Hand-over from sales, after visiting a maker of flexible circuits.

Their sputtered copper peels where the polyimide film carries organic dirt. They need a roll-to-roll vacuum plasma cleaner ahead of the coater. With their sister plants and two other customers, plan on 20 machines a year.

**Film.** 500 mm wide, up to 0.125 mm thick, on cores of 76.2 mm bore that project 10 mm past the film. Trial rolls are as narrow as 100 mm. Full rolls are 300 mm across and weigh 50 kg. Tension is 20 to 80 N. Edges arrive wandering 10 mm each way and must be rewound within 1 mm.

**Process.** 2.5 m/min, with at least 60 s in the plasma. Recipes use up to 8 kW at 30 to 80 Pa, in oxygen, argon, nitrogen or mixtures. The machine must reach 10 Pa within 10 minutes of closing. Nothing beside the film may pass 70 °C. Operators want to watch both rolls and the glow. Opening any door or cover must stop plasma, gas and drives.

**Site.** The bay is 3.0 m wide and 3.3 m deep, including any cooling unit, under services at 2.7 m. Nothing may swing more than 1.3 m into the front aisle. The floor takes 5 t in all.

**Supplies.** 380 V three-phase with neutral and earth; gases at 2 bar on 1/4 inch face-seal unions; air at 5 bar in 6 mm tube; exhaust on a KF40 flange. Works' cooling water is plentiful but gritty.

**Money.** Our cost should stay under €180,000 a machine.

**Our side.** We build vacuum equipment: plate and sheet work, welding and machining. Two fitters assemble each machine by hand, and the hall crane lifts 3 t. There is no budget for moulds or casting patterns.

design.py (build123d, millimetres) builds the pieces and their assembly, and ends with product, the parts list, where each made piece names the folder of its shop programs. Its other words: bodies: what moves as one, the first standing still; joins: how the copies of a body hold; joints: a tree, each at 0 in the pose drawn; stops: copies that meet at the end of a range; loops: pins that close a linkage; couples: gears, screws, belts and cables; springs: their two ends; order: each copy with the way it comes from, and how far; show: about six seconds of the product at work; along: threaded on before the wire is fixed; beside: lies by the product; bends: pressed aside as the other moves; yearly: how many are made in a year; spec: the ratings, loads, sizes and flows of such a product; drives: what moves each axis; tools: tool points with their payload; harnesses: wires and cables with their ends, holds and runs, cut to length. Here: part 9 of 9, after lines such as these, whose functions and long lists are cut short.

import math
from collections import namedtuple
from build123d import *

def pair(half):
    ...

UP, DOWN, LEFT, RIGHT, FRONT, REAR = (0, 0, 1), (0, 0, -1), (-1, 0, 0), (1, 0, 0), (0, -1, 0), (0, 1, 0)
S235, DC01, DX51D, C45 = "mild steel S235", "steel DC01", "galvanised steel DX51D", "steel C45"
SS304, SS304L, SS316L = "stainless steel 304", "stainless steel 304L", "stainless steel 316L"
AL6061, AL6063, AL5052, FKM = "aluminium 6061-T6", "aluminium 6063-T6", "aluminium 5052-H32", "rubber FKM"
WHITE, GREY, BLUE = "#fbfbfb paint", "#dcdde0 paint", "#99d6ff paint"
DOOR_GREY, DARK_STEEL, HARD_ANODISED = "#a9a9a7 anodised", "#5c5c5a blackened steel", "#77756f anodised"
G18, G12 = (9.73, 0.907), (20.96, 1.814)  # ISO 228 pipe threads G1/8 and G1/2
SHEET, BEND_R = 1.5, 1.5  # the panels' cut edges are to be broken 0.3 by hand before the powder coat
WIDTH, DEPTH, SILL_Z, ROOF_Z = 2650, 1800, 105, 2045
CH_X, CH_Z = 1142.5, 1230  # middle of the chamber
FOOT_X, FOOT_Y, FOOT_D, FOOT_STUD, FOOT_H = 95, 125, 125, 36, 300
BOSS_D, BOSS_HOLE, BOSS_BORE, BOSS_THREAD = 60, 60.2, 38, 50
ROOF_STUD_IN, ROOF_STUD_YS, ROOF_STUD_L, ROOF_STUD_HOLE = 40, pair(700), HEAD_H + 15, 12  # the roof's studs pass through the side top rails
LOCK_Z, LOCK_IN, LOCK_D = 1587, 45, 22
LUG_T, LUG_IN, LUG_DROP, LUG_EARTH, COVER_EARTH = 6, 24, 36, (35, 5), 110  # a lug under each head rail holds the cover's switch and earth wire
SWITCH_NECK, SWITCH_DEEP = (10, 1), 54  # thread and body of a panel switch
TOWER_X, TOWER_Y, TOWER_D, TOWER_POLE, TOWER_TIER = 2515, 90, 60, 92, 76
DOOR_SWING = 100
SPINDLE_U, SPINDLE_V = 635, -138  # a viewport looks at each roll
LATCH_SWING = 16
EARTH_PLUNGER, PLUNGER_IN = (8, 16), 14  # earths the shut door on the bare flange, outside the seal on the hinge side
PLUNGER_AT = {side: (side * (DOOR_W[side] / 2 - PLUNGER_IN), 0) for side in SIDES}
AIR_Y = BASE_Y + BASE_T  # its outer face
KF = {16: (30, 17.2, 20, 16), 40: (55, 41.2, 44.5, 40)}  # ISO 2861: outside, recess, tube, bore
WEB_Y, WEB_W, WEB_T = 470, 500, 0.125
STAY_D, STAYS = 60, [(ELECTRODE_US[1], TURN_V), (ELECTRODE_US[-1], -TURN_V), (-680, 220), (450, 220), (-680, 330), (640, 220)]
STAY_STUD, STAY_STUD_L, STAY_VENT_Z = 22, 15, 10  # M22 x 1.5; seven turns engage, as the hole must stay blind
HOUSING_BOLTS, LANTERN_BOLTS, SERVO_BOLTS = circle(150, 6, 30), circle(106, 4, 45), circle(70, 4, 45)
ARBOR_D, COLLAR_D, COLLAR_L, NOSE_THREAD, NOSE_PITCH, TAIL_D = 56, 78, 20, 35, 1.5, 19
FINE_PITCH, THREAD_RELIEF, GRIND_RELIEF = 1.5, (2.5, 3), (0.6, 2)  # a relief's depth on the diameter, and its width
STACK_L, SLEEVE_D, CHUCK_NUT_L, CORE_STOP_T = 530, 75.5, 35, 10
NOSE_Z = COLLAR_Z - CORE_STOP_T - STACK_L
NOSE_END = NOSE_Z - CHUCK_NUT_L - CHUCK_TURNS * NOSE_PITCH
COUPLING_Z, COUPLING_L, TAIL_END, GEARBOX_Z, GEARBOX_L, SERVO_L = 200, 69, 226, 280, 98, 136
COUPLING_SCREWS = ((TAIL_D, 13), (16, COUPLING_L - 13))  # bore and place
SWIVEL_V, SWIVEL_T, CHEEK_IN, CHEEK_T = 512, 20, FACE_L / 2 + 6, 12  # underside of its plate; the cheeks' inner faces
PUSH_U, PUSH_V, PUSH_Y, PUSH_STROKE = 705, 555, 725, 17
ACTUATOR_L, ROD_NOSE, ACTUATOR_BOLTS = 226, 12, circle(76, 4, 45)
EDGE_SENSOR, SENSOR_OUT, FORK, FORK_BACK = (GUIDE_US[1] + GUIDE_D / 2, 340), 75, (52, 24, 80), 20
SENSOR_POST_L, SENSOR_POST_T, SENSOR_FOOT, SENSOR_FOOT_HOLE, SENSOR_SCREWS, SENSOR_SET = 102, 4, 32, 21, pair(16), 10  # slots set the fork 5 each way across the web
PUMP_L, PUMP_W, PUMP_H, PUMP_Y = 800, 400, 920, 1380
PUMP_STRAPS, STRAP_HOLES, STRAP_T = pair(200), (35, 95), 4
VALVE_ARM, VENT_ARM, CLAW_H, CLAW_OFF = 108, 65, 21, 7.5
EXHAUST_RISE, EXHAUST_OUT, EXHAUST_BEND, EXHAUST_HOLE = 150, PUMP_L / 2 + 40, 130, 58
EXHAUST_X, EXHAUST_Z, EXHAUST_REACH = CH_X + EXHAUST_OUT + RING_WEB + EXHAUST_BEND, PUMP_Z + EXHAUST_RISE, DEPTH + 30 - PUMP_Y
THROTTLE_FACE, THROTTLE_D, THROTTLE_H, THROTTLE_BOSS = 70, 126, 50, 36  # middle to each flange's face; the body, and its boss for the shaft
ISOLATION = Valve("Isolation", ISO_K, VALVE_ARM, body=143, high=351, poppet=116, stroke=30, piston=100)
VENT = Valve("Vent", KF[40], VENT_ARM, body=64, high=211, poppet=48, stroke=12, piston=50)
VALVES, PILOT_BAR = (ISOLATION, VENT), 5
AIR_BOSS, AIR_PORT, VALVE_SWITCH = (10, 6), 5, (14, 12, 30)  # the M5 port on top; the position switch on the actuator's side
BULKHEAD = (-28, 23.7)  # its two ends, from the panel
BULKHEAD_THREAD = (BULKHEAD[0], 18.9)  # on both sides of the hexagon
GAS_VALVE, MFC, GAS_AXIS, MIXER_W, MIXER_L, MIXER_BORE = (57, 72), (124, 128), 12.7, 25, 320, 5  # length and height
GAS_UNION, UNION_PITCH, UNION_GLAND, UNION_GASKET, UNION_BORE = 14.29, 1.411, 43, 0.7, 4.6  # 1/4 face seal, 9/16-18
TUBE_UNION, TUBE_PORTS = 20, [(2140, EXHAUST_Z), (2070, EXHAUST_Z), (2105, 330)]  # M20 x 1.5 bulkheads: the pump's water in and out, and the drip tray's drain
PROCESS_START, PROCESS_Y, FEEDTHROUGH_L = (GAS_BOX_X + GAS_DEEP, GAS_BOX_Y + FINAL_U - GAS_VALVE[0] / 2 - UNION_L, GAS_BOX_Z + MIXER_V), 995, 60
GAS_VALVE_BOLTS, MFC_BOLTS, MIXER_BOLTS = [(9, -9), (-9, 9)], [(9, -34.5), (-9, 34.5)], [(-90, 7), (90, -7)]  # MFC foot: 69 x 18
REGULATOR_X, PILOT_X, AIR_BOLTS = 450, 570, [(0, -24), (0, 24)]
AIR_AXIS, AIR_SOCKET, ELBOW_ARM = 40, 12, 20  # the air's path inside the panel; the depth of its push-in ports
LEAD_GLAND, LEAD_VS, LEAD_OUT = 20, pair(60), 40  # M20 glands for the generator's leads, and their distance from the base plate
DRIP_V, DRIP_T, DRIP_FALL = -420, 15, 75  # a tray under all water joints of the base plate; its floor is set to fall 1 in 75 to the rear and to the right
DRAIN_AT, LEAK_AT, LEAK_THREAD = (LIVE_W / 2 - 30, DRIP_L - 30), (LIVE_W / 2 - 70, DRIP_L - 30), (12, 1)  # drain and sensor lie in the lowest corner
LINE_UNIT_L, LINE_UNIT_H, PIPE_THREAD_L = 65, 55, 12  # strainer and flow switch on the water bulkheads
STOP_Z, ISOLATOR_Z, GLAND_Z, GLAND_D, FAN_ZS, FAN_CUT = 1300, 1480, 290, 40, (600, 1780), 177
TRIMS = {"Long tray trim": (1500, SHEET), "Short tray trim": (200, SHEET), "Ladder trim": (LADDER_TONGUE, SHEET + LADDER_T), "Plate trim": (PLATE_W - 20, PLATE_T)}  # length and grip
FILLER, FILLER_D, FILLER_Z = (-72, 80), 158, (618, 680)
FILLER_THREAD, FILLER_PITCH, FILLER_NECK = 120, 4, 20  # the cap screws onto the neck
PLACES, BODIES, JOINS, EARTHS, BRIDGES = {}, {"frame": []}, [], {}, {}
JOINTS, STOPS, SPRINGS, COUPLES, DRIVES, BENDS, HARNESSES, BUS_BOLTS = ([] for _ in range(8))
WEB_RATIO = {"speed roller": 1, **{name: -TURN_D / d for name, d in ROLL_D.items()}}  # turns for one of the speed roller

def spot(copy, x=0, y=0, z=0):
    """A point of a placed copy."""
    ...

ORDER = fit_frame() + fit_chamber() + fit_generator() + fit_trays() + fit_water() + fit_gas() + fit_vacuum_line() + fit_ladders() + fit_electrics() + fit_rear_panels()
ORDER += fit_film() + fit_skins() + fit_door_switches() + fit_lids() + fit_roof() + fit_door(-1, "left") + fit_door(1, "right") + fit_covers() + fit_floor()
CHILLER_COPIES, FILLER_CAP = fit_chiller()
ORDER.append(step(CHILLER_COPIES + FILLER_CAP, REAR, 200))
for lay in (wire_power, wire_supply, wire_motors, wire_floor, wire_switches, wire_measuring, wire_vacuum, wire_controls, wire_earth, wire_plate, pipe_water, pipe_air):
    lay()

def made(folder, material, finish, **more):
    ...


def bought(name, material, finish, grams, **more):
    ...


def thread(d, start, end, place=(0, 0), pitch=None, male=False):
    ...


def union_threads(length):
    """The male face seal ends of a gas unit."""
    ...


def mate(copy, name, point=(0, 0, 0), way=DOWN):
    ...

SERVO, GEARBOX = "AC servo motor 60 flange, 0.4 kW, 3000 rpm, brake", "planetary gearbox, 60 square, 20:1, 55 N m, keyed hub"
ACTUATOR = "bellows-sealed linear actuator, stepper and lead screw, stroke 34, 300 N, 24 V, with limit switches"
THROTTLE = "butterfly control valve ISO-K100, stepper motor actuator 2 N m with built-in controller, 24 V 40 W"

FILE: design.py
ISOLATION_VALVE, VENT_VALVE = (f"vacuum angle valve {size}, bellows sealed, FKM seat, air actuator with return spring, position switch 24 V" for size in ("ISO-K100", "KF40"))
PUMP, CHILLER = "booster and dry screw pump set 1200 m3/h, 380 V 5 kW, with anchor threads", "recirculating chiller 10 kW, water-cooled condenser, 15 l/min at 3 bar, 380 V"
HMI, TOWER = "touch panel 12 inch wide, cut-out 294 x 226, 24 V", "light tower 60 mm, 3 segments, tube 90, LED 24 V"
START, RESET = (f"push button 22 mm, bezel 35, {kind}, lit 24 V" for kind in ("green, 1 NO", "blue, 1 NO"))
EMERGENCY, ISOLATOR = "mushroom emergency stop button 22 mm, one-piece, 2 NC", "main switch 63 A, 3-pole with N and PE terminals, lockable, 22 mm mount"
LOCK, GLAND = "quarter-turn cam lock 22, grip 25.5", "cable gland M40 x 1.5 with lock nut, for 24 mm cable"
KF16_RING, KF40_RING, ISO100_RING = (f"{size} centring ring with FKM O-ring {ring}" for size, ring in (("KF16", "18 x 5"), ("KF40", "42 x 5"), ("ISO100", "107.3 x 5.3")))
CLAW = "claw clamp pair for ISO-K100 flanges, M8"
KF16_CLAMP, KF40_CLAMP = (f"hinged flange clamp KF{size} with wing nut" for size in KF)
BUTTON_THREAD, FILM = thread(22, -16, 0, pitch=1.5, male=True), "#d08a1e plastic"
FACE_SEAL = "face seal gland and nut 1/4, tube 6.35, 43 long"
LINE_THREADS = [thread(G12[0], z, z + PIPE_THREAD_L + 2, pitch=G12[1]) for z in (0, LINE_UNIT_L - PIPE_THREAD_L - 2)]

product = {
    "name": "Roll-to-roll vacuum plasma cleaner, 500 mm web",
    "yearly": 20,
    "pieces": {
        "Main beam": made("main_beam", S235, GREY),
        "Cross beam": made("cross_beam", S235, GREY),
        "Foot boss": made("foot_boss", S235, GREY, threads=[thread(FOOT_STUD, 0, BOSS_THREAD)]),
        "Chamber leg": made("chamber_leg", S235, GREY),
        "Leg cap": made("leg_cap", S235, GREY),
        "Generator rail": made("generator_rail", S235, GREY),
        "Generator deck": made("generator_deck", S235, GREY),
        "Pump deck": made("pump_deck", S235, GREY),
        "Side sill": made("side_sill", S235, GREY),
        "Side head rail": made("side_head_rail", S235, GREY),
        "Front post": made("front_post", S235, GREY),
        "Corner post": made("corner_post", S235, GREY),
        "Long front rail": made("long_front_rail", S235, GREY),
        "Top front rail": made("top_front_rail", S235, GREY),
        "Rail cleat": made("rail_cleat", S235, GREY),
        "Short front rail": made("short_front_rail", S235, GREY),
        "Left rear post": made("left_rear_post", S235, GREY),
        "Middle rear post": made("middle_rear_post", S235, GREY),
        "Right rear post": made("right_rear_post", S235, GREY),
        "Stub post": made("stub_post", S235, GREY),
        "Long rear rail": made("long_rear_rail", S235, GREY),
        "Short rear rail": made("short_rear_rail", S235, GREY),
        "Roof bow": made("roof_bow", S235, GREY),
        "Mounting rail": made("mounting_rail", S235, GREY),
        "Lock strike": made("lock_strike", S235, GREY),
        "Switch lug": made("switch_lug", S235, GREY),
        "Left floor pan": made("left_floor_pan", DC01, GREY),
        "Middle floor pan": made("middle_floor_pan", DC01, GREY),
        "Right floor pan": made("right_floor_pan", DC01, GREY),
        "Roof": made("roof", DC01, "#d6d6d2 paint"),
        "Roof rib": made("roof_rib", S235, GREY),
        "Levelling foot": bought("levelling foot M36 x 240, steel base 125, 3000 kg", SS304, "stainless", 3400, threads=[thread(FOOT_STUD, 62, FOOT_H, male=True)]),
        "Foot pad": bought("levelling foot M36 x 240, steel base 125, 3000 kg", "rubber NBR", "black rubber", 100),
        "Front skin": made("front_skin", DC01, WHITE),
        "Control column": made("control_column", DC01, BLUE),
        "Name strip": made("name_strip", AL5052, "#60605e paint"),
        "Side cover": made("side_cover", DC01, GREY),
        "Cover rail": made("cover_rail", S235, GREY),
        "Cover stile": made("cover_stile", S235, GREY),
        "Rear cover": made("rear_cover", DC01, GREY),
        "Cover pin": made("cover_pin", SS304, "stainless"),
        "Gas panel": made("gas_panel", DC01, GREY),
        "Pump panel": made("pump_panel", DC01, GREY),
        "Water panel": made("water_panel", DC01, GREY),
        "Mains panel": made("mains_panel", DC01, GREY),
        "Switch panel": made("switch_panel", DC01, GREY),
        "Weld stud": bought("weld stud M6 x 50 on a spot-weld plate 30 x 50 x 2", S235, "steel", 34, threads=[thread(6, 4, 52, male=True)]),
        "Roof stud": bought("short-cycle weld stud M8 x 135, steel 4.8", S235, "steel", 45, threads=[thread(8, 2, ROOF_STUD_L, male=True)]),
        "Locating pin": bought("tapered locating pin 16 x 35, M12 stud, hexagon socket", C45, "blackened steel", 50, threads=[thread(12, -12, 0, male=True)]),
        "Nut M4": {"bought": "ISO4032 M4"},
        "Nut M8": {"bought": "ISO4032 M8"},
        "Flange nut M6": bought("hexagon nut M6 with serrated flange 14", "steel", "zinc steel", 3, threads=[thread(6, 0, 6)]),
        "Flange nut M8": bought("hexagon nut M8 with serrated flange 18", "steel", "zinc steel", 7, threads=[thread(8, 0, 8)]),
        "Flange nut M12": bought("hexagon nut M12 with flange 26", "stainless steel 316", "stainless", 21, threads=[thread(12, 0, 12)]),
        "Foot nut": {"bought": "ISO4035 M36"},
        "Panel nut": bought("panel nut M22 x 1.5", "zinc", "zinc steel", 6, threads=[thread(22, 0, 5, pitch=1.5)]),
        "Lock housing": bought(LOCK, "zinc", "chrome", 57, threads=[thread(LOCK_D, -18, 0, pitch=1.5, male=True)]),
        "Lock cam": bought(LOCK, S235, "zinc steel", 22),
        "Cover switch": bought("safety limit switch, panel plunger M10 x 1, 2 NO, 24 V", "zinc", "red plastic", 70, threads=[thread(10, -LUG_T, 15, pitch=SWITCH_NECK[1], male=True)]),
        "Thin nut M10": {"bought": "ISO4035 M10x1"},
        "Earth stud": bought("earthing weld stud M6 x 16 with 14 mm flange, steel 4.8, copper plated", S235, "copper", 4, threads=[thread(6, 2, 16, male=True)]),
        "Touch panel": bought(HMI, "PC-ABS V0", "#bdbab6 plastic", 1530),
        "Panel clamp": bought(HMI, "steel", "zinc steel", 8),
        "Touch screen": bought(HMI, "glass", "#777775 plastic", 170),
        "Start button": bought(START, "PA6", "#4a4d50 plastic", 45, threads=[BUTTON_THREAD]),
        "Reset button": bought(RESET, "PA6", "#4a4d50 plastic", 45, threads=[BUTTON_THREAD]),
        "Green lens": bought(START, "PC", "#46d24e plastic", 4),
        "Blue lens": bought(RESET, "PC", "#3440c8 plastic", 4),
        "Tower stem": bought(TOWER, "PC", "white plastic", 160),
        "Green tier": bought(TOWER, "PC", "#10e020 plastic", 90),
        "Yellow tier": bought(TOWER, "PC", "#ffee18 plastic", 90),
        "Red tier": bought(TOWER, "PC", "#f81420 plastic", 90),
        "Front flange": made("front_flange", SS304L, "#9d9d9c stainless"),
        "Long wall": made("long_wall", SS304L, "stainless"),
        "Side wall": made("side_wall", SS304L, "stainless"),
        "Wall rib": made("wall_rib", SS304L, "stainless"),
        "Post rib": made("post_rib", SS304L, "stainless"),
        "Long rim bar": made("long_rim_bar", SS304L, "stainless"),
        "Short rim bar": made("short_rim_bar", SS304L, "stainless"),
        "Chamber foot": made("chamber_foot", SS304L, "stainless"),
        "Left door": made("left_door", AL6061, DOOR_GREY, threads=[thread(EARTH_PLUNGER[0], 0, EARTH_PLUNGER[1] + 1, PLUNGER_AT[-1])]),
        "Right door": made("right_door", AL6061, DOOR_GREY, threads=[thread(EARTH_PLUNGER[0], 0, EARTH_PLUNGER[1] + 1, PLUNGER_AT[1])]),
        "Left door seal": bought("vulcanised O-ring, FKM cord 8, 940 x 1140", FKM, "black rubber", 377),
        "Right door seal": bought("vulcanised O-ring, FKM cord 8, 620 x 1140", FKM, "black rubber", 318),
        "Viewport pane": bought("sight glass 90 x 12, borosilicate, green UV filter", "glass", "#06140a glass", 170),
        "Pane pad": made("pane_pad", "PTFE", "white plastic"),
        "Viewport ring": made("viewport_ring", AL6061, "#5e5e5c anodised"),
        "Hinge base": made("hinge_base", C45, DARK_STEEL),
        "Hinge leaf": made("hinge_leaf", C45, DARK_STEEL),
        "Stop pad": made("stop_pad", "rubber PU", "black rubber"),
        "Hinge bush": made("hinge_bush", "bronze CuSn12", "bronze"),
        "Hinge pin": made("hinge_pin", C45, DARK_STEEL),
        "Thrust washer": made("thrust_washer", "bronze CuSn12", "bronze"),
        "Clip 12": {"bought": "DIN6799 12"},
        "Clip 8": {"bought": "DIN6799 8"},
        "Latch base": made("latch_base", C45, DARK_STEEL),
        "Latch lever": made("latch_lever", C45, DARK_STEEL),
        "Latch roller": made("latch_roller", "bronze CuAl10", "bronze"),
        "Latch spring": made("latch_spring", "spring steel", DARK_STEEL),
        "Latch pin": made("latch_pin", C45, DARK_STEEL),
        "Latch keeper": made("latch_keeper", C45, DARK_STEEL),
        "Door magnet": {"bought": "MAGNET 10x5"},
        "Earth plunger": bought("sprung earthing contact M8 x 16, stroke 3, 25 A", SS304, "stainless", 6, threads=[thread(EARTH_PLUNGER[0], 0.5, 0.5 + EARTH_PLUNGER[1], male=True)]),
        "Door switch": bought("magnetic safety switch 24 V, 2 NO, 36 x 26 x 14", SS304, "white plastic", 40),
        "Base plate": made("base_plate", SS304L, "stainless", threads=[thread(STAY_STUD, 0, -19, p, FINE_PITCH) for p in STAYS]),
        "Base seal": bought("vulcanised O-ring, FKM cord 8, 1715 x 1300", FKM, "black rubber", 555),
        "Spine rib": made("spine_rib", SS304L, "stainless"),
        "Middle spine": made("middle_spine", SS304L, "stainless"),
        "Cross rib": made("cross_rib", SS304L, "stainless"),
        "Middle brace": made("middle_brace", SS304L, "stainless"),
        "Outer brace": made("outer_brace", SS304L, "stainless"),
        "Long outer brace": made("long_outer_brace", SS304L, "stainless"),
        "Hose stay": made("hose_stay", SS304L, "stainless"),
        "Drip tray": made("drip_tray", SS304L, "stainless"),
        "Drip tray end": made("drip_tray_end", SS304L, "stainless"),
        "KF16 stub": bought("vacuum flange with weld stub KF16, 150 long", SS304L, "stainless", 145),
        "KF40 stub": bought("vacuum flange with weld stub KF40, 150 long", SS304L, "stainless", 380),
        "ISO100 flange": bought("vacuum flange with weld stub ISO-K100, 30 long", SS304L, "stainless", 660),
        "Port tube": made("port_tube", SS304L, "stainless"),
        "Bearing housing": made("bearing_housing", SS304, "stainless"),
        "Fluid seal": bought("magnetic-fluid seal cartridge 56 x 85 x 40", "stainless steel 420", "stainless", 850),
        "Drive shaft": made("drive_shaft", "stainless steel 17-4PH", "stainless", threads=[thread(NOSE_THREAD, NOSE_END, NOSE_Z + 3, pitch=NOSE_PITCH, male=True)]),
        "Shaft key": bought("parallel key DIN 6885 A 6 x 6 x 20", C45, "steel", 5),
        "Bearing spacer": made("bearing_spacer", SS304, "stainless"),
        "Lock nut M45": bought("precision lock nut M45 x 1.5, 65 x 14, radial screws", C45, "blackened steel", 180, threads=[thread(45, 0, 14, pitch=1.5)]),
        "Lock nut M35": bought("precision lock nut M35 x 1.5, 52 x 12, radial screws", SS304, "stainless", 105, threads=[thread(35, 0, 12, pitch=1.5)]),
        "Lock nut M30": bought("precision lock nut M30 x 1.5, 45 x 12, radial screws", SS304, "stainless", 78, threads=[thread(30, 0, 12, pitch=1.5)]),
        "Coupling": bought("bellows coupling 30 N m, 55 x 69, bores 19 and 16, keyways and set screws", AL6061, "aluminium", 300, threads=[{"male": False, "d": 6, "pitch": 1, "from": [27.5, 0, z], "to": [d / 2, 0, z]} for d, z in COUPLING_SCREWS]),
        "Set screw M6x16": {"bought": "ISO4026 M6x16", "material": "stainless steel 316", "finish": "stainless"},
        "Motor lantern": made("motor_lantern", AL6061, "aluminium"),
        "Gearbox case": bought(GEARBOX, "steel and aluminium", "grey paint", 1268, threads=[thread(5, -GEARBOX_L, 10 - GEARBOX_L, p) for p in SERVO_BOLTS]),
        "Gearbox shaft": bought(GEARBOX, "alloy steel 42CrMo4", "steel", 110),
        "Gearbox hub": bought(GEARBOX, "steel", "steel", 92),
        "Servo case": bought(SERVO, "aluminium and steel", "black paint", 1357),
        "Servo shaft": bought(SERVO, C45, "steel", 203),
        "Core stop": made("core_stop", AL6061, HARD_ANODISED),
        "Chuck sleeve": made("chuck_sleeve", AL6061, HARD_ANODISED),
        "Grip ring": made("grip_ring", FKM, "black rubber"),
        "Chuck nut": made("chuck_nut", "bronze CuAl10", "bronze", threads=[thread(NOSE_THREAD, 0, CHUCK_NUT_L, pitch=NOSE_PITCH)]),
        "Nose washer": made("nose_washer", SS304, "stainless"),
        "Hub washer": made("hub_washer", SS304, "stainless"),
        "Roll core": bought("roll core 76.2 x 92 x 520", "ABS", "white plastic", 1140, prop=True),
        "Unwind roll": bought("polyimide film roll 300 x 500", "polyimide", FILM, 45000, prop=True),
        "Rewind roll": bought("polyimide film roll 130 x 500", "polyimide", FILM, 4700, prop=True),
        "Web": bought("polyimide film 500 x 0.125", "polyimide", FILM, 665, prop=True, flexible=True),
        "Turn roller tube": made("turn_roller_tube", AL6063, HARD_ANODISED),
        "Guide roller tube": made("guide_roller_tube", AL6063, HARD_ANODISED),
        "Turn roller cap": made("turn_roller_cap", AL6061, "aluminium"),
        "Guide roller cap": made("guide_roller_cap", AL6061, "aluminium"),
        "Speed roller tube": made("speed_roller_tube", AL6063, HARD_ANODISED),
        "Speed roller hub": made("speed_roller_hub", AL6061, "aluminium"),
        "Idler axle": made("idler_axle", SS304, "stainless"),
        "Tension axle": made("tension_axle", SS304, "stainless"),
        "Steering axle": made("steering_axle", SS304, "stainless"),
        "Load cell": bought("web tension load cell 250 N, overload stops to 2.5 kN, flange 80, socket 20, vacuum rated", SS304, "stainless", 480),
        "Stay": made("stay", SS304, "stainless", threads=[thread(STAY_STUD, -STAY_STUD_L, -THREAD_RELIEF[1], pitch=FINE_PITCH, male=True)]),
        "Cable tie": bought("stainless cable tie 4.6 x 300, ball lock", SS304, "stainless", 4),
        "Support plate": made("support_plate", AL6061, "aluminium"),
        "Unwind bracket": made("unwind_bracket", AL6061, "aluminium"),
        "Rewind bracket": made("rewind_bracket", AL6061, "aluminium"),
        "Guide arm": made("guide_arm", AL6061, "aluminium"),
        "Swivel plate": made("swivel_plate", AL6061, "aluminium"),
        "Swivel cheek": made("swivel_cheek", AL6061, "aluminium"),
        "Swivel pin": made("swivel_pin", SS304, "stainless"),
        "Swivel washer": made("swivel_washer", SS304, "stainless"),
        "Swivel spacer": made("swivel_spacer", SS304, "stainless"),
        "Actuator case": bought(ACTUATOR, SS304, "stainless", 2900),
        "Actuator rod": bought(ACTUATOR, SS304, "stainless", 400, threads=[thread(6, PUSH_Y - AIR_Y - ROD_NOSE, PUSH_Y - AIR_Y)]),
        "Sensor post": made("sensor_post", SS304, "stainless"),
        "Edge sensor": bought("optical web edge sensor, fork 24 x 60, 24 V, vacuum rated", AL6061, "black anodised", 140,
                              threads=[{**thread(5, 0, 0), "from": [x, FORK[1] / 2, FORK_BACK / 2], "to": [x, FORK[1] / 2 - 10, FORK_BACK / 2]} for x in SENSOR_SCREWS]),
        "Electrode": made("electrode", AL6061, "polished aluminium"),
        "Electrode stem": made("electrode_stem", AL6061, "aluminium"),
        "Electrode plug": made("electrode_plug", AL6061, "aluminium"),
        "Feedthrough bush": made("feedthrough_bush", "PEEK", "#b9a583 plastic"),
        "Stem sleeve": bought("alumina tube 40 x 26, 94 long, ends ground", "alumina", "white ceramic", 268),
        "Standoff": bought("alumina standoff 20 x 45 with two 8 mm spigots", "alumina", "white ceramic", 60),
        "Long bus bar": made("long_bus_bar", "copper", "tin"),
        "Short bus bar": made("short_bus_bar", "copper", "tin"),
        "Stem nut": {"bought": "ISO4035 M16x1.5"},
        "Sparger": made("sparger", SS316L, "stainless"),
        "Sparger block": made("sparger_block", SS316L, "stainless"),
        "Gas feedthrough": bought("baseplate gas feedthrough 25.4, 1/2 inch compression inside, 1/4 face seal outside", SS316L, "stainless", 380, threads=[thread(25.4, 20, 45, pitch=1.814, male=True), thread(GAS_UNION, 46, FEEDTHROUGH_L, pitch=UNION_PITCH, male=True)]),
        "Feedthrough nut": bought("thin nut 1 inch x 14", SS304, "stainless", 45, threads=[thread(25.4, 0, 10, pitch=1.814)]),
        "Port screen": made("port_screen", SS304L, "stainless"),
        "Dry pump": bought(PUMP, "cast iron pumps on a steel skid", "#5f7486 paint", 332300, threads=[{"male": False, "d": 8, "pitch": 1.25, "from": [x, PUMP_W / 2, STRAP_HOLES[1]], "to": [x, PUMP_W / 2 - 16, STRAP_HOLES[1]]} for x in PUMP_STRAPS]),
        "Pump strap": made("pump_strap", S235, "zinc steel"),
        "Throttle body": bought(THROTTLE, SS304, "stainless", 3660),
        "Throttle drive": bought(THROTTLE, "aluminium and steel", "black anodised", 1400),
        "Throttle vane": bought(THROTTLE, SS304, "stainless", 320),
        "Isolation valve body": bought(ISOLATION_VALVE, SS304, "stainless", 3100),
        "Isolation valve actuator": bought(ISOLATION_VALVE, "aluminium", "black anodised", 3037, threads=[thread(AIR_PORT, ISOLATION.high, ISOLATION.high - AIR_BOSS[1])]),
        "Isolation poppet": bought(ISOLATION_VALVE, SS304, "stainless", 800),
        "Vent valve body": bought(VENT_VALVE, SS304, "stainless", 500),
        "Vent valve actuator": bought(VENT_VALVE, "aluminium", "black anodised", 361, threads=[thread(AIR_PORT, VENT.high, VENT.high - AIR_BOSS[1])]),
        "Vent poppet": bought(VENT_VALVE, SS304, "stainless", 190),
        "Air fitting": bought("push-in fitting M5 for 4 mm tube", "brass", "nickel", 6, threads=[thread(AIR_PORT, -4, 0, male=True)]),
        "Pump bellows": bought("formed pump bellows DN100 x 250 with ISO-K ends", SS304, "stainless", 1500),
        "Exhaust hose": bought("braided exhaust hose KF40, 540 long, laid in a bend", SS304, "stainless", 600),
        "ISO100 ring": bought(ISO100_RING, SS304, "stainless", 56),
        "KF40 ring": bought(KF40_RING, SS304, "stainless", 7),
        "KF16 ring": bought(KF16_RING, SS304, "stainless", 3),
        "ISO100 seal": bought(ISO100_RING, FKM, "black rubber", 14.5),
        "KF40 seal": bought(KF40_RING, FKM, "black rubber", 5.5),
        "KF16 seal": bought(KF16_RING, FKM, "black rubber", 2.7),
        "Claw": bought(CLAW, "steel", "zinc steel", 18),
        "Tapped claw": bought(CLAW, "steel", "zinc steel", 18, threads=[thread(8, 1, CLAW_H, (CLAW_OFF, 0))]),
        "KF40 clamp half": bought(KF40_CLAMP, "aluminium", "aluminium", 33),
        "KF40 clamp bolt half": bought(KF40_CLAMP, "aluminium", "aluminium", 47),
        "KF16 clamp half": bought(KF16_CLAMP, "aluminium", "aluminium", 20),
        "KF16 clamp bolt half": bought(KF16_CLAMP, "aluminium", "aluminium", 30),
        "Pirani gauge": bought("vacuum gauge KF16, Pirani", SS304, "stainless", 120),
        "Capacitance gauge": bought("capacitance gauge KF16, 10 mbar", SS304, "stainless", 370),
        "Vacuum switch": bought("vacuum switch KF16, 36 kPa, 24 V", SS304, "stainless", 150),
        "Signal feedthrough": bought("signal feedthrough KF40, 26 pins", SS304, "stainless", 250),
        "Vent filter": bought("sintered vent filter KF40", SS304, "stainless", 280),
        "Generator": bought("plasma generator 10 kW, 40 kHz, 380 V three-phase, floating output on two single-pole 3 kV sockets, air cooled, 4U", "steel", "dark grey paint", 48000),
        "Water manifold": made("water_manifold", AL6061, "blue anodised"),
        "Manifold plug": bought("sealing plug M12 x 1.5, with sealing thread lock", SS304, "stainless", 7, threads=[thread(12, 0, 10, pitch=1.5, male=True)]),
        "Temperature probe": bought("Pt100 probe on a stud M4 x 6", SS304, "stainless", 9, threads=[thread(4, -6, 0, male=True)]),
        "Thermal cut-out": bought("bimetal thermostat on a stud M4 x 6, opens at 50 C, 24 V 1 A", "aluminium", "aluminium", 8, threads=[thread(4, -6, 0, male=True)]),
        "Water fitting": bought("push-in fitting G1/8 for 6 mm tube", SS304, "stainless", 14, threads=[thread(G18[0], -6, 0, pitch=G18[1], male=True)]),
        "Branch flow switch": bought("water flow switch G1/8, push-in for 6 mm tube, opens under 2 l/min, 24 V", SS304, "stainless", 90, threads=[thread(G18[0], -6, 0, pitch=G18[1], male=True)]),
        "Leak sensor": bought("optical leak sensor M12 x 1, opens when wet, 24 V", SS304, "stainless", 20, threads=[thread(LEAK_THREAD[0], -DRIP_T, 0, pitch=LEAK_THREAD[1], male=True)]),
        "Drain weir": bought("slotted spring pin ISO 13337, 10 x 20", SS304, "stainless", 4),
        "Lead gland": bought("cable gland M20 x 1.5 with sealing ring, for 12 mm cable", "PA6", "grey plastic", 10, threads=[thread(LEAD_GLAND, -6, 0, pitch=FINE_PITCH, male=True)]),
        "Feed fitting": bought("compression fitting G1/2 for 12 mm tube", SS304, "stainless", 60, threads=[thread(G12[0], -12, 0, pitch=G12[1], male=True)]),
        "Bus guard": made("bus_guard", "PC V0", "clear"),
        **{piece: bought(f"push-on edge trim with adhesive, for {grip} mm, {length} long", "soft PVC on a steel core", "black rubber", round(length / 25)) for piece, (length, grip) in TRIMS.items()},
        "Floor strip": bought("self-adhesive edge guard strip 30 x 1.5, 150 long", "rubber EPDM", "black rubber", 8),
        "Loom grommet": bought("grommet for a 30 mm hole, bore 23", "rubber EPDM", "black rubber", 3),
        "Lead grommet": bought("grommet for a 20 mm hole, bore 13", "rubber EPDM", "black rubber", 2),
        "Extract grommet": bought("grommet for a 58 mm hole, bore 51", "rubber EPDM", "black rubber", 7),
        "Gas bulkhead": bought("bulkhead union 1/4 face seal", SS316L, "stainless", 60, threads=[thread(GAS_UNION, *BULKHEAD_THREAD, pitch=UNION_PITCH, male=True)]),
        "Air bulkhead": bought("bulkhead push-in union for 6 mm air tube, 9/16-18", "brass", "nickel", 35, threads=[thread(GAS_UNION, *BULKHEAD_THREAD, pitch=UNION_PITCH, male=True)]),
        "Air elbow": bought("plug-in elbow, 6 mm stem, push-in for 6 mm air tube", "brass", "nickel", 20),
        "Water bulkhead": bought("bulkhead nipple G1/2", SS304, "stainless", 110, threads=[thread(G12[0], *BULKHEAD_THREAD, pitch=G12[1], male=True)]),
        "Bulkhead nut": bought("bulkhead nut 9/16-18", SS304, "stainless", 7, threads=[thread(GAS_UNION, 0, 5, pitch=UNION_PITCH)]),

        "Water bulkhead nut": bought("back nut G1/2", SS304, "stainless", 14, threads=[thread(G12[0], 0, 6, pitch=G12[1])]),
        "Tube bulkhead": bought("bulkhead push-in union for 12 mm tube, M20 x 1.5", SS304, "stainless", 85, threads=[thread(TUBE_UNION, *BULKHEAD_THREAD, pitch=FINE_PITCH, male=True)]),
        "Tube bulkhead nut": bought("back nut M20 x 1.5", SS304, "stainless", 7, threads=[thread(TUBE_UNION, 0, 5, pitch=FINE_PITCH)]),
        "Strainer": bought("water strainer G1/2, mesh 0.5", SS304, "stainless", 250, threads=LINE_THREADS),
        "Flow switch": bought("water flow switch G1/2, 8 l/min, 24 V", SS304, "stainless", 300, threads=LINE_THREADS),
        "Gas box": made("gas_box", SS304, "stainless"),
        "Gas valve": bought("air-operated gas shut-off valve, 1/4 face seal inlet, 6.35 weld stub outlet, axis 12.7", SS316L, "stainless", 270, threads=[thread(5, 0, 8, p) for p in GAS_VALVE_BOLTS] + union_threads(GAS_VALVE[0])[:1]),
        "Outlet valve": bought("air-operated gas shut-off valve, normally closed, two 6.35 weld stubs, axis 12.7", SS316L, "stainless", 260),
        "Final valve": bought("air-operated gas shut-off valve, normally closed, 6.35 weld stub inlet, 1/4 face seal outlet, axis 12.7", SS316L, "stainless", 270,
                              threads=[thread(5, 0, 8, p) for p in GAS_VALVE_BOLTS] + union_threads(GAS_VALVE[0])[:1]),
        "Flow controller": bought("gas flow controller 1 slm, 24 V, 124 over 1/4 face seal ends", SS316L, "stainless", 900, threads=[thread(4, 0, 8, p) for p in MFC_BOLTS] + union_threads(MFC[0])),
        "Gas mixer": made("gas_mixer", SS316L, "stainless"),
        "Gas box lid": made("gas_box_lid", SS304, "stainless"),
        "Gas plate": made("gas_plate", SS304, "stainless"),
        "Gas post": {"bought": "STANDOFF M5x16"},
        "Clinch nut M5": {"bought": "CLINCH M5"},
        "Oxygen line": made("oxygen_line", SS316L, "stainless"),
        "Argon line": made("argon_line", SS316L, "stainless"),
        "Nitrogen line": made("nitrogen_line", SS316L, "stainless"),
        "Spare gas line": made("spare_gas_line", SS316L, "stainless"),
        "Process line": made("process_line", SS316L, "stainless"),
        "Extract duct": made("extract_duct", SS304, "stainless"),
        "Seal gland": bought(FACE_SEAL, SS316L, "stainless", 9),
        "Seal nut": bought(FACE_SEAL, SS316L, "stainless", 25, threads=[thread(GAS_UNION, -12.4, -1, pitch=UNION_PITCH)]),
        "Seal gasket": bought("metal seal gasket 1/4 face seal", SS316L, "stainless", 0.5),
        "Draught switch": bought("differential pressure switch 20 to 300 Pa, 24 V, stem M10 x 1", "PA6", "grey plastic", 110, threads=[thread(10, -12, 0, pitch=SWITCH_NECK[1], male=True)]),
        "Air regulator": bought("air filter regulator with gauge, 6 mm push-in ports, 800 l/min", "aluminium", "grey paint", 420, threads=[thread(5, 0, 8, p) for p in AIR_BOLTS]),
        "Pilot valves": bought("solenoid valve island, seven 3/2 pilots, push-in ports, 24 V 1 W each", "aluminium", "grey paint", 650, threads=[thread(5, 0, 8, p) for p in AIR_BOLTS]),
        "Mounting plate": made("mounting_plate", DX51D, "zinc steel"),
        "Cable tray": made("cable_tray", DX51D, "zinc steel"),
        "Tray splice": made("tray_splice", DX51D, "zinc steel"),
        "Cable ladder": made("cable_ladder", DX51D, "zinc steel"),
        "DIN rail": bought("top-hat rail 35 x 7.5, 1100 long", DX51D, "zinc steel", 380),
        "Wiring duct": bought("slotted wiring duct 60 x 60, 1100 long", "PVC", "grey plastic", 450),
        "Entry duct": bought("slotted wiring duct 60 x 60, 1100 long, with break-out fingers on one side", "PVC", "grey plastic", 420),
        "Riser duct": bought("slotted wiring duct 60 x 60, 1100 long, with break-out fingers", "PVC", "grey plastic", 400),
        "Duct lid": bought("lid for a wiring duct 60 wide, 1100 long", "PVC", "grey plastic", 170),
        "Earth bar": made("earth_bar", "copper", "tin"),
        "Interlock board": made("interlock_board", "FR4", "green plastic"),
        "Speed roller shaft": made("speed_roller_shaft", "stainless steel 17-4PH", "stainless", threads=[thread(NOSE_THREAD, NOSE_END, NOSE_Z + 3, pitch=NOSE_PITCH, male=True)]),
        "Tie bridge": made("tie_bridge", S235, GREY),
        "Lead post": made("lead_post", S235, GREY),
        "Board post": {"bought": "STANDOFF M3x25"},
        "Button screw M3x8": {"bought": "ISO7380 M3x8"},
        "Main breaker": bought("rail breaker, 3 poles, C40, 400 V", "PA6", "white plastic", 380),
        "Generator breaker": bought("rail breaker, 3 poles, C25, 400 V", "PA6", "white plastic", 350),
        "Branch breaker": bought("rail breaker, 3 poles, C16, 400 V", "PA6", "white plastic", 350),
        "Control breaker": bought("rail breaker, 3 poles, C10, 400 V", "PA6", "white plastic", 350),
        "Circuit protector": bought("electronic fuse for a rail, 24 V, four channels of 1 to 6 A", "PA6", "grey plastic", 120),
        "Contactor": bought("rail contactor, 3 poles and a mirror contact, 25 A, 24 V coil", "PA6", "dark grey plastic", 530),
        "Power supply": bought("rail power supply 24 V 20 A 480 W", "aluminium", "aluminium", 1500),
        "Safety relay": bought("two-channel safety relay, 24 V, 22.5 wide", "PA6", "yellow plastic", 200),
        "PLC": bought("PLC CPU, 14 in, 10 out, Ethernet, two RS-485 ports, 110 wide, 24 V", "PC-ABS V0", "dark grey plastic", 420),
        "Digital module": bought("PLC digital module, 16 in, 16 out, 70 wide, 24 V", "PC-ABS V0", "dark grey plastic", 310),
        "Analogue module": bought("PLC analogue module, 4 in, 2 out, 45 wide, 24 V", "PC-ABS V0", "dark grey plastic", 180),
        "Brake relay": bought("rail relay module, three changeover channels, 24 V 6 A, 22.5 wide", "PA6", "grey plastic", 110),
        "Tension amplifier": bought("load cell amplifier, 2 channels, 24 V", "PA6", "green plastic", 150),
        "Stepper driver": bought("stepper driver 24 V 3 A, rail mount", "PA6", "black plastic", 280),
        "Terminal strip": bought("rail terminal strip, 40 x 10 mm2 57 A, with earth terminals", "PA6", "grey plastic", 900),
        "Signal strip": bought("rail terminal strip, 78 x 2.5 mm2 24 A, with earth terminals and plug-in bridges", "PA6", "grey plastic", 700),
        "Short signal strip": bought("rail terminal strip, 36 x 2.5 mm2 24 A, with earth terminals and plug-in bridges", "PA6", "grey plastic", 320),
        "Distributor": bought("potential distribution terminals, 16 blocks of 8 x 2.5 mm2 24 A, with plug-in bridges", "PA6", "grey plastic", 420),
        "Comb busbar": bought("insulated plug-in comb busbar, 3 phases, 15 pins, 63 A", "copper in PA6", "light grey plastic", 150),
        "End stop": bought("snap-on end stop for a 35 mm rail, 9.5 wide", "PA6", "grey plastic", 12),
        "Servo drive": bought("servo drive 0.4 kW, 230 V, 2.8 A, 40 x 168 x 170", "aluminium", "dark grey plastic", 1000),
        "Emergency stop": bought(EMERGENCY, "PA6", "yellow plastic", 50, threads=[BUTTON_THREAD]),
        "Emergency head": bought(EMERGENCY, "PA6", "red plastic", 15),
        "Isolator handle": bought(ISOLATOR, "PA6", "red plastic", 70, threads=[BUTTON_THREAD]),
        "Isolator": bought(ISOLATOR, "PA6", "dark grey plastic", 330, threads=[thread(22, -16, -SHEET, pitch=1.5)]),
        "Filter fan": bought("snap-in filter fan 204 square, 105 m3/h, 230 V 19 W", "ABS V0", "light grey plastic", 1100),
        "Outlet filter": bought("snap-in outlet filter 204 square", "ABS V0", "light grey plastic", 300),
        "Mains gland": bought(GLAND, "brass", "nickel", 170, threads=[thread(GLAND_D, -9, 0, pitch=1.5, male=True)]),
        "Gland nut": bought(GLAND, "brass", "nickel", 25, threads=[thread(GLAND_D, 0, 5, pitch=1.5)]),
        "Chiller cabinet": bought(CHILLER, "painted steel", "#cfe4df paint", 117000,
                                  threads=[thread(FILLER_THREAD, FILLER_Z[0], FILLER_Z[0] + FILLER_NECK, FILLER, FILLER_PITCH, male=True)]),
        "Chiller plinth": bought(CHILLER, "steel", "dark grey paint", 7000),
        "Chiller cap": bought(CHILLER, "PP", "#cfdcdc plastic", 200, threads=[thread(FILLER_THREAD, 0, FILLER_NECK, pitch=FILLER_PITCH)]),
        "Chiller fascia": bought(CHILLER, "ABS", "#a9a8a6 plastic", 200),
        "Chiller level glass": bought(CHILLER, "PC", "#e4f6f2 plastic", 60),
        "Chiller display": bought(CHILLER, "PC", "#3aa6cc plastic", 100),
        "Bearing 6004 inner": {"bought": "BEARING 6004"},  # the 6004 and 6206 run in the vacuum: shielded, with PFPE grease; the 6004 has C4 clearance, 20 to 36 um, of which its seat takes 14
        "Bearing 6004 outer": {"bought": "BEARING 6004"},
        "Bearing 6010 inner": {"bought": "BEARING 6010"},
        "Bearing 6010 outer": {"bought": "BEARING 6010"},
        "Bearing 6009 inner": {"bought": "BEARING 6009"},
        "Bearing 6009 outer": {"bought": "BEARING 6009"},
        "Bearing 6206 inner": {"bought": "BEARING 6206"},
        "Bearing 6206 outer": {"bought": "BEARING 6206"},
        "Black screw M6x20": {"bought": "ISO4762 M6x20", "finish": DARK_STEEL},
        "Black screw M8x25": {"bought": "ISO4762 M8x25", "finish": DARK_STEEL},
        "Black screw M10x30": {"bought": "ISO4762 M10x30", "finish": DARK_STEEL},
        "Button screw M4x8": {"bought": "ISO7380 M4x8"},
        "Button screw M4x16": {"bought": "ISO7380 M4x16"},
        "Button screw M5x8": {"bought": "ISO7380 M5x8"},
        "Earthing screw M5x8": bought("earthing screw M5 x 8 with serrated flange", "steel", "zinc steel", 2, threads=[thread(5, -8, 0, male=True)]),
        "Dowel 6x20": {"bought": "ISO2338 6x20", "material": SS304, "finish": "stainless"},
        "Dowel 8x40": {"bought": "ISO2338 8x40", "material": SS304, "finish": "stainless"},
        "Dowel 8x50": {"bought": "ISO2338 8x50", "material": SS304, "finish": "stainless"},
        "Dowel 12x50": {"bought": "ISO2338 12x50", "material": SS304, "finish": "stainless"},
        "O ring 20x2.5": {"bought": "ORING 20x2.5", "material": FKM},
        "O ring 30x3": {"bought": "ORING 30x3", "material": FKM},
        "O ring 36x3": {"bought": "ORING 36x3", "material": FKM},
        "O ring 70x5": {"bought": "ORING 70x5", "material": FKM},
        "O ring 80x3": {"bought": "ORING 80x3", "material": FKM},
        "O ring 112x5": {"bought": "ORING 112x5", "material": FKM},
        "O ring 130x5": {"bought": "ORING 130x5", "material": FKM},
        "Screw M3x20": {"bought": "ISO4762 M3x20"},
        "Screw M5x16": {"bought": "ISO4762 M5x16"},
        "Screw M5x25": {"bought": "ISO4762 M5x25"},
        "Screw M6x8": {"bought": "ISO4762 M6x8"},
        "Screw M6x10": {"bought": "ISO4762 M6x10"},
        "Screw M6x16": {"bought": "ISO4762 M6x16"},
        "Screw M6x25": {"bought": "ISO4762 M6x25"},
        "Screw M8x12": {"bought": "ISO4762 M8x12"},
        "Hexagon screw M8x16": {"bought": "ISO4017 M8x16"},
        "Screw M8x16": {"bought": "ISO4762 M8x16"},
        "Screw M8x40": {"bought": "ISO4762 M8x40"},
        "Screw M10x30": {"bought": "ISO4762 M10x30"},
        "Screw M12x30": {"bought": "ISO4762 M12x30"},
        "Screw M12x50": {"bought": "ISO4762 M12x50"},
        "Vented screw M5x16": {"bought": "ISO4762 M5x16", "material": "stainless steel 316", "finish": "stainless"},
        "Vented screw M5x12": {"bought": "ISO4762 M5x12", "material": "stainless steel 316", "finish": "stainless"},
        "Vented screw M5x35": {"bought": "ISO4762 M5x35", "material": "stainless steel 316", "finish": "stainless"},
        "Vented screw M6x30": {"bought": "ISO4762 M6x30", "material": "stainless steel 316", "finish": "stainless"},
        "Vented screw M8x20": {"bought": "ISO4762 M8x20", "material": "stainless steel 316", "finish": "stainless"},
        "Vented screw M8x25": {"bought": "ISO4762 M8x25", "material": "stainless steel 316", "finish": "stainless"},
        "Vented screw M8x35": {"bought": "ISO4762 M8x35", "material": "stainless steel 316", "finish": "stainless"},
    },
    "bodies": BODIES,
    "joins": JOINS,
    "joints": JOINTS,
    "stops": STOPS,
    "springs": SPRINGS,
    "couples": COUPLES,
    "loops": [{"between": ["edge guide", "guide rod"], "type": "slot", "at": [CH_X + PUSH_U, PUSH_Y, CH_Z + SWIVEL_V + SWIVEL_T / 2], "axis": UP, "along": RIGHT}],
    "bends": BENDS,
    "drives": DRIVES,
    "tools": [{"on": f"Drive shaft-{k + 1}", "at": [CH_X + u, WEB_Y, CH_Z + SPINDLE_V], "payload_kg": 65} for k, u in enumerate(pair(SPINDLE_U))],
    "beside": CHILLER_COPIES,
    # Mains 380 V, 3 phases, N and PE, 35 A: 5 x 10 mm2 through the gland to the isolator and the C40 main breaker, whose comb feeds the others. The chiller has its own supply.
    #   Generator, 20 A: C25 breaker, contactor 1, mains strip, 4 x 6 mm2. Its floating output, 40 kHz, 800 V, 12.5 A: two screened silicone leads to the bus bars.
    #   Pump, 10 A: C16 branch breaker, contactor 2, mains strip, 4 x 2.5 mm2.
    #   Three servo drives, 230 V, 2.8 A, one on each phase: C10 control breaker 1, contactor 3. Each motor has a power and brake lead and an encoder lead.
    #   C10 control breaker 2: the 24 V 20 A supply, and the 230 V fan by the mains strip, 3 x 1 mm2.
    # 24 V, earthed at the supply, by the circuit protector's four channels: safety relays 6 A, PLC, screen and drives 4 A, amplifier 1 A, field devices 4 A.
    #   Safety relay 1 takes both emergency stops, the four cover switches and the blue reset, and drops contactor 2 and safety relay 2.
    #   Safety relay 2 takes both door switches, and drops contactors 1 and 3 and the stepper driver; the brakes then hold the rolls.
    #   For threading, a key on the screen frees each shaft: the brake relay feeds its brake's cores with 0.3 A from safety relay 1 while the drives stay dead, and it is turned by hand.
    #   Interlock board, 0.3 A through safety relay 2: takes the vacuum and draught switches, the thermal cut-out and, in series by the signal strips, the six flow switches
    #   and the leak sensor; it feeds the generator's enable and the four gas lines' pilots.
    #   PLC: screen, green button, the board's status, both valves' switches, step and direction for the guide, three servo enables, generator on and pump start: 7 of its 10 outputs.
    #   One of its two RS-485 lines serves the throttle's controller, the other the servo drives, pump and generator.
    #   Digital module: seven pilots, three tiers, two button lamps and three brakes: 15 of its 16 outputs.
    #   Analogue modules 1 and 2: the four flow controllers. Module 3: both gauges and the water's temperature. Module 4: both tensions from the amplifier, and the edge sensor.
    # Earth: 10 mm2 from the isolator's terminal to the bar, and from it to frame, base plate, control column and the earth terminals of the mains strip, which the plate joins to the other strips'; the covers from the frame.
    #   Serrated screws and nuts bond the fixed panels, pans, trays and front skin; a sprung contact bonds each shut door to the flange.
    # Whatever the PLC asks, gas flows only with vacuum in the chamber and draught in the gas box, and power only with vacuum, cool water through every electrode and a dry tray.
    # Terminals of one net on a strip or the distributor are bridged; the bridges, the modules' backplane and the screens' clamps are left undrawn
    # Water 3 bar, deionised: the chiller serves the electrodes alone, 3 l/min each, and the generator's whole 10 kW warms it 10 K. The works' water cools the pump and the chiller's condenser.
    # Air 5 bar; without it all valves shut. Process gas 2 bar, 1 slm a line.
    "harnesses": [harness.listed() for harness in HARNESSES],
    "order": ORDER,
    "show": [
        {"move": {"vent valve": VENT.stroke, "left latch": LATCH_SWING, "right latch": LATCH_SWING}, "seconds": 0.5},
        {"move": {"left door": DOOR_SWING, "right door": DOOR_SWING}, "seconds": 1.2},
        {"move": {**{joint: 360 * ratio for joint, ratio in WEB_RATIO.items()}, "guide rod": 4}, "seconds": 2.5, "steady": True},
        {"move": {"left door": 0, "right door": 0, "guide rod": 0, "vent valve": 0}, "seconds": 1.2},
        {"move": {"left latch": 0, "right latch": 0, "isolation valve": ISOLATION.stroke, "throttle": 90}, "seconds": 0.6},
    ],
    "spec": {
        "size": [WIDTH, None, ROOF_Z + TOWER_POLE + 3 * TOWER_TIER],
        "grams": 3900000,
        "volts": 380,
        "watts": 18000,
        "mbar": 0.02,
        "bar": 3,
        "range_c": [15, 60],
        "rpm": 11,
        "meets": ["O2 plasma", "Ar", "N2"],
        "vacuum": ["Front flange-1", "Long wall-1", "Long wall-2", "Side wall-1", "Side wall-2", "Base plate-1", "Left door-1", "Right door-1", "Port tube-1", "Throttle body-1",
                   "Isolation valve body-1", "Vent valve body-1"],
        "wetted": ["Oxygen line-1", "Process line-1", "Gas mixer-1", "Sparger-1", "Electrode-1", "Stem sleeve-1", "Feedthrough bush-1", "Turn roller tube-1", "Support plate-1"],
        "mates": [mate("ISO100 flange-1", "ISO-K100 flange"), mate("Throttle body-1", "ISO-K100 flange", (0, 0, -THROTTLE_FACE)), mate("KF40 stub-1", "KF40 flange"), mate("KF40 stub-2", "KF40 flange"),
                  *[mate(f"KF16 stub-{k}", "KF16 flange") for k in (1, 2, 3)], mate("Exhaust hose-1", "KF40 flange", (EXHAUST_BEND, EXHAUST_REACH, 0), REAR),
                  mate("Isolation valve body-1", "ISO-K100 flange"), mate("Isolation valve body-1", "ISO-K100 flange", (VALVE_ARM, 0, VALVE_ARM), RIGHT), mate("Vent valve body-1", "KF40 flange"),
                  mate("Gas bulkhead-1", "face seal 1/4 male", (0, 0, BULKHEAD[1]), UP), ["Water bulkhead-1", "G1/2"], ["Water bulkhead-2", "G1/2"]],
        "flows": [{"of": "water", "bar": 3, "in": list(spot("Water fitting-1")), "out": list(spot("Water fitting-2")), "bore": 4},
                  {"of": "water", "bar": 3, "in": list(spot("Feed fitting-1")), "out": list(spot("Water fitting-15")), "bore": 4},
                  {"of": "air", "bar": PILOT_BAR, "in": list(spot("Air bulkhead-1", z=BULKHEAD_THREAD[1])), "out": list(spot("Air elbow-1", ELBOW_ARM - 3)), "bore": 3},
                  *[{"of": "air", "bar": 1, "in": list(spot(f"{valve.name} valve body-1", valve.arm - 10, 0, valve.arm)), "out": list(spot(f"{valve.name} valve body-1", z=10)),
                     "open": {f"{valve.name.lower()} valve": valve.stroke}, "shut": {f"{valve.name.lower()} valve": 0}} for valve in VALVES]],
        "loads": [{"in": "Electrode-1", "bar": 3}, {"in": "Water manifold-1", "bar": 3}],
    },
}
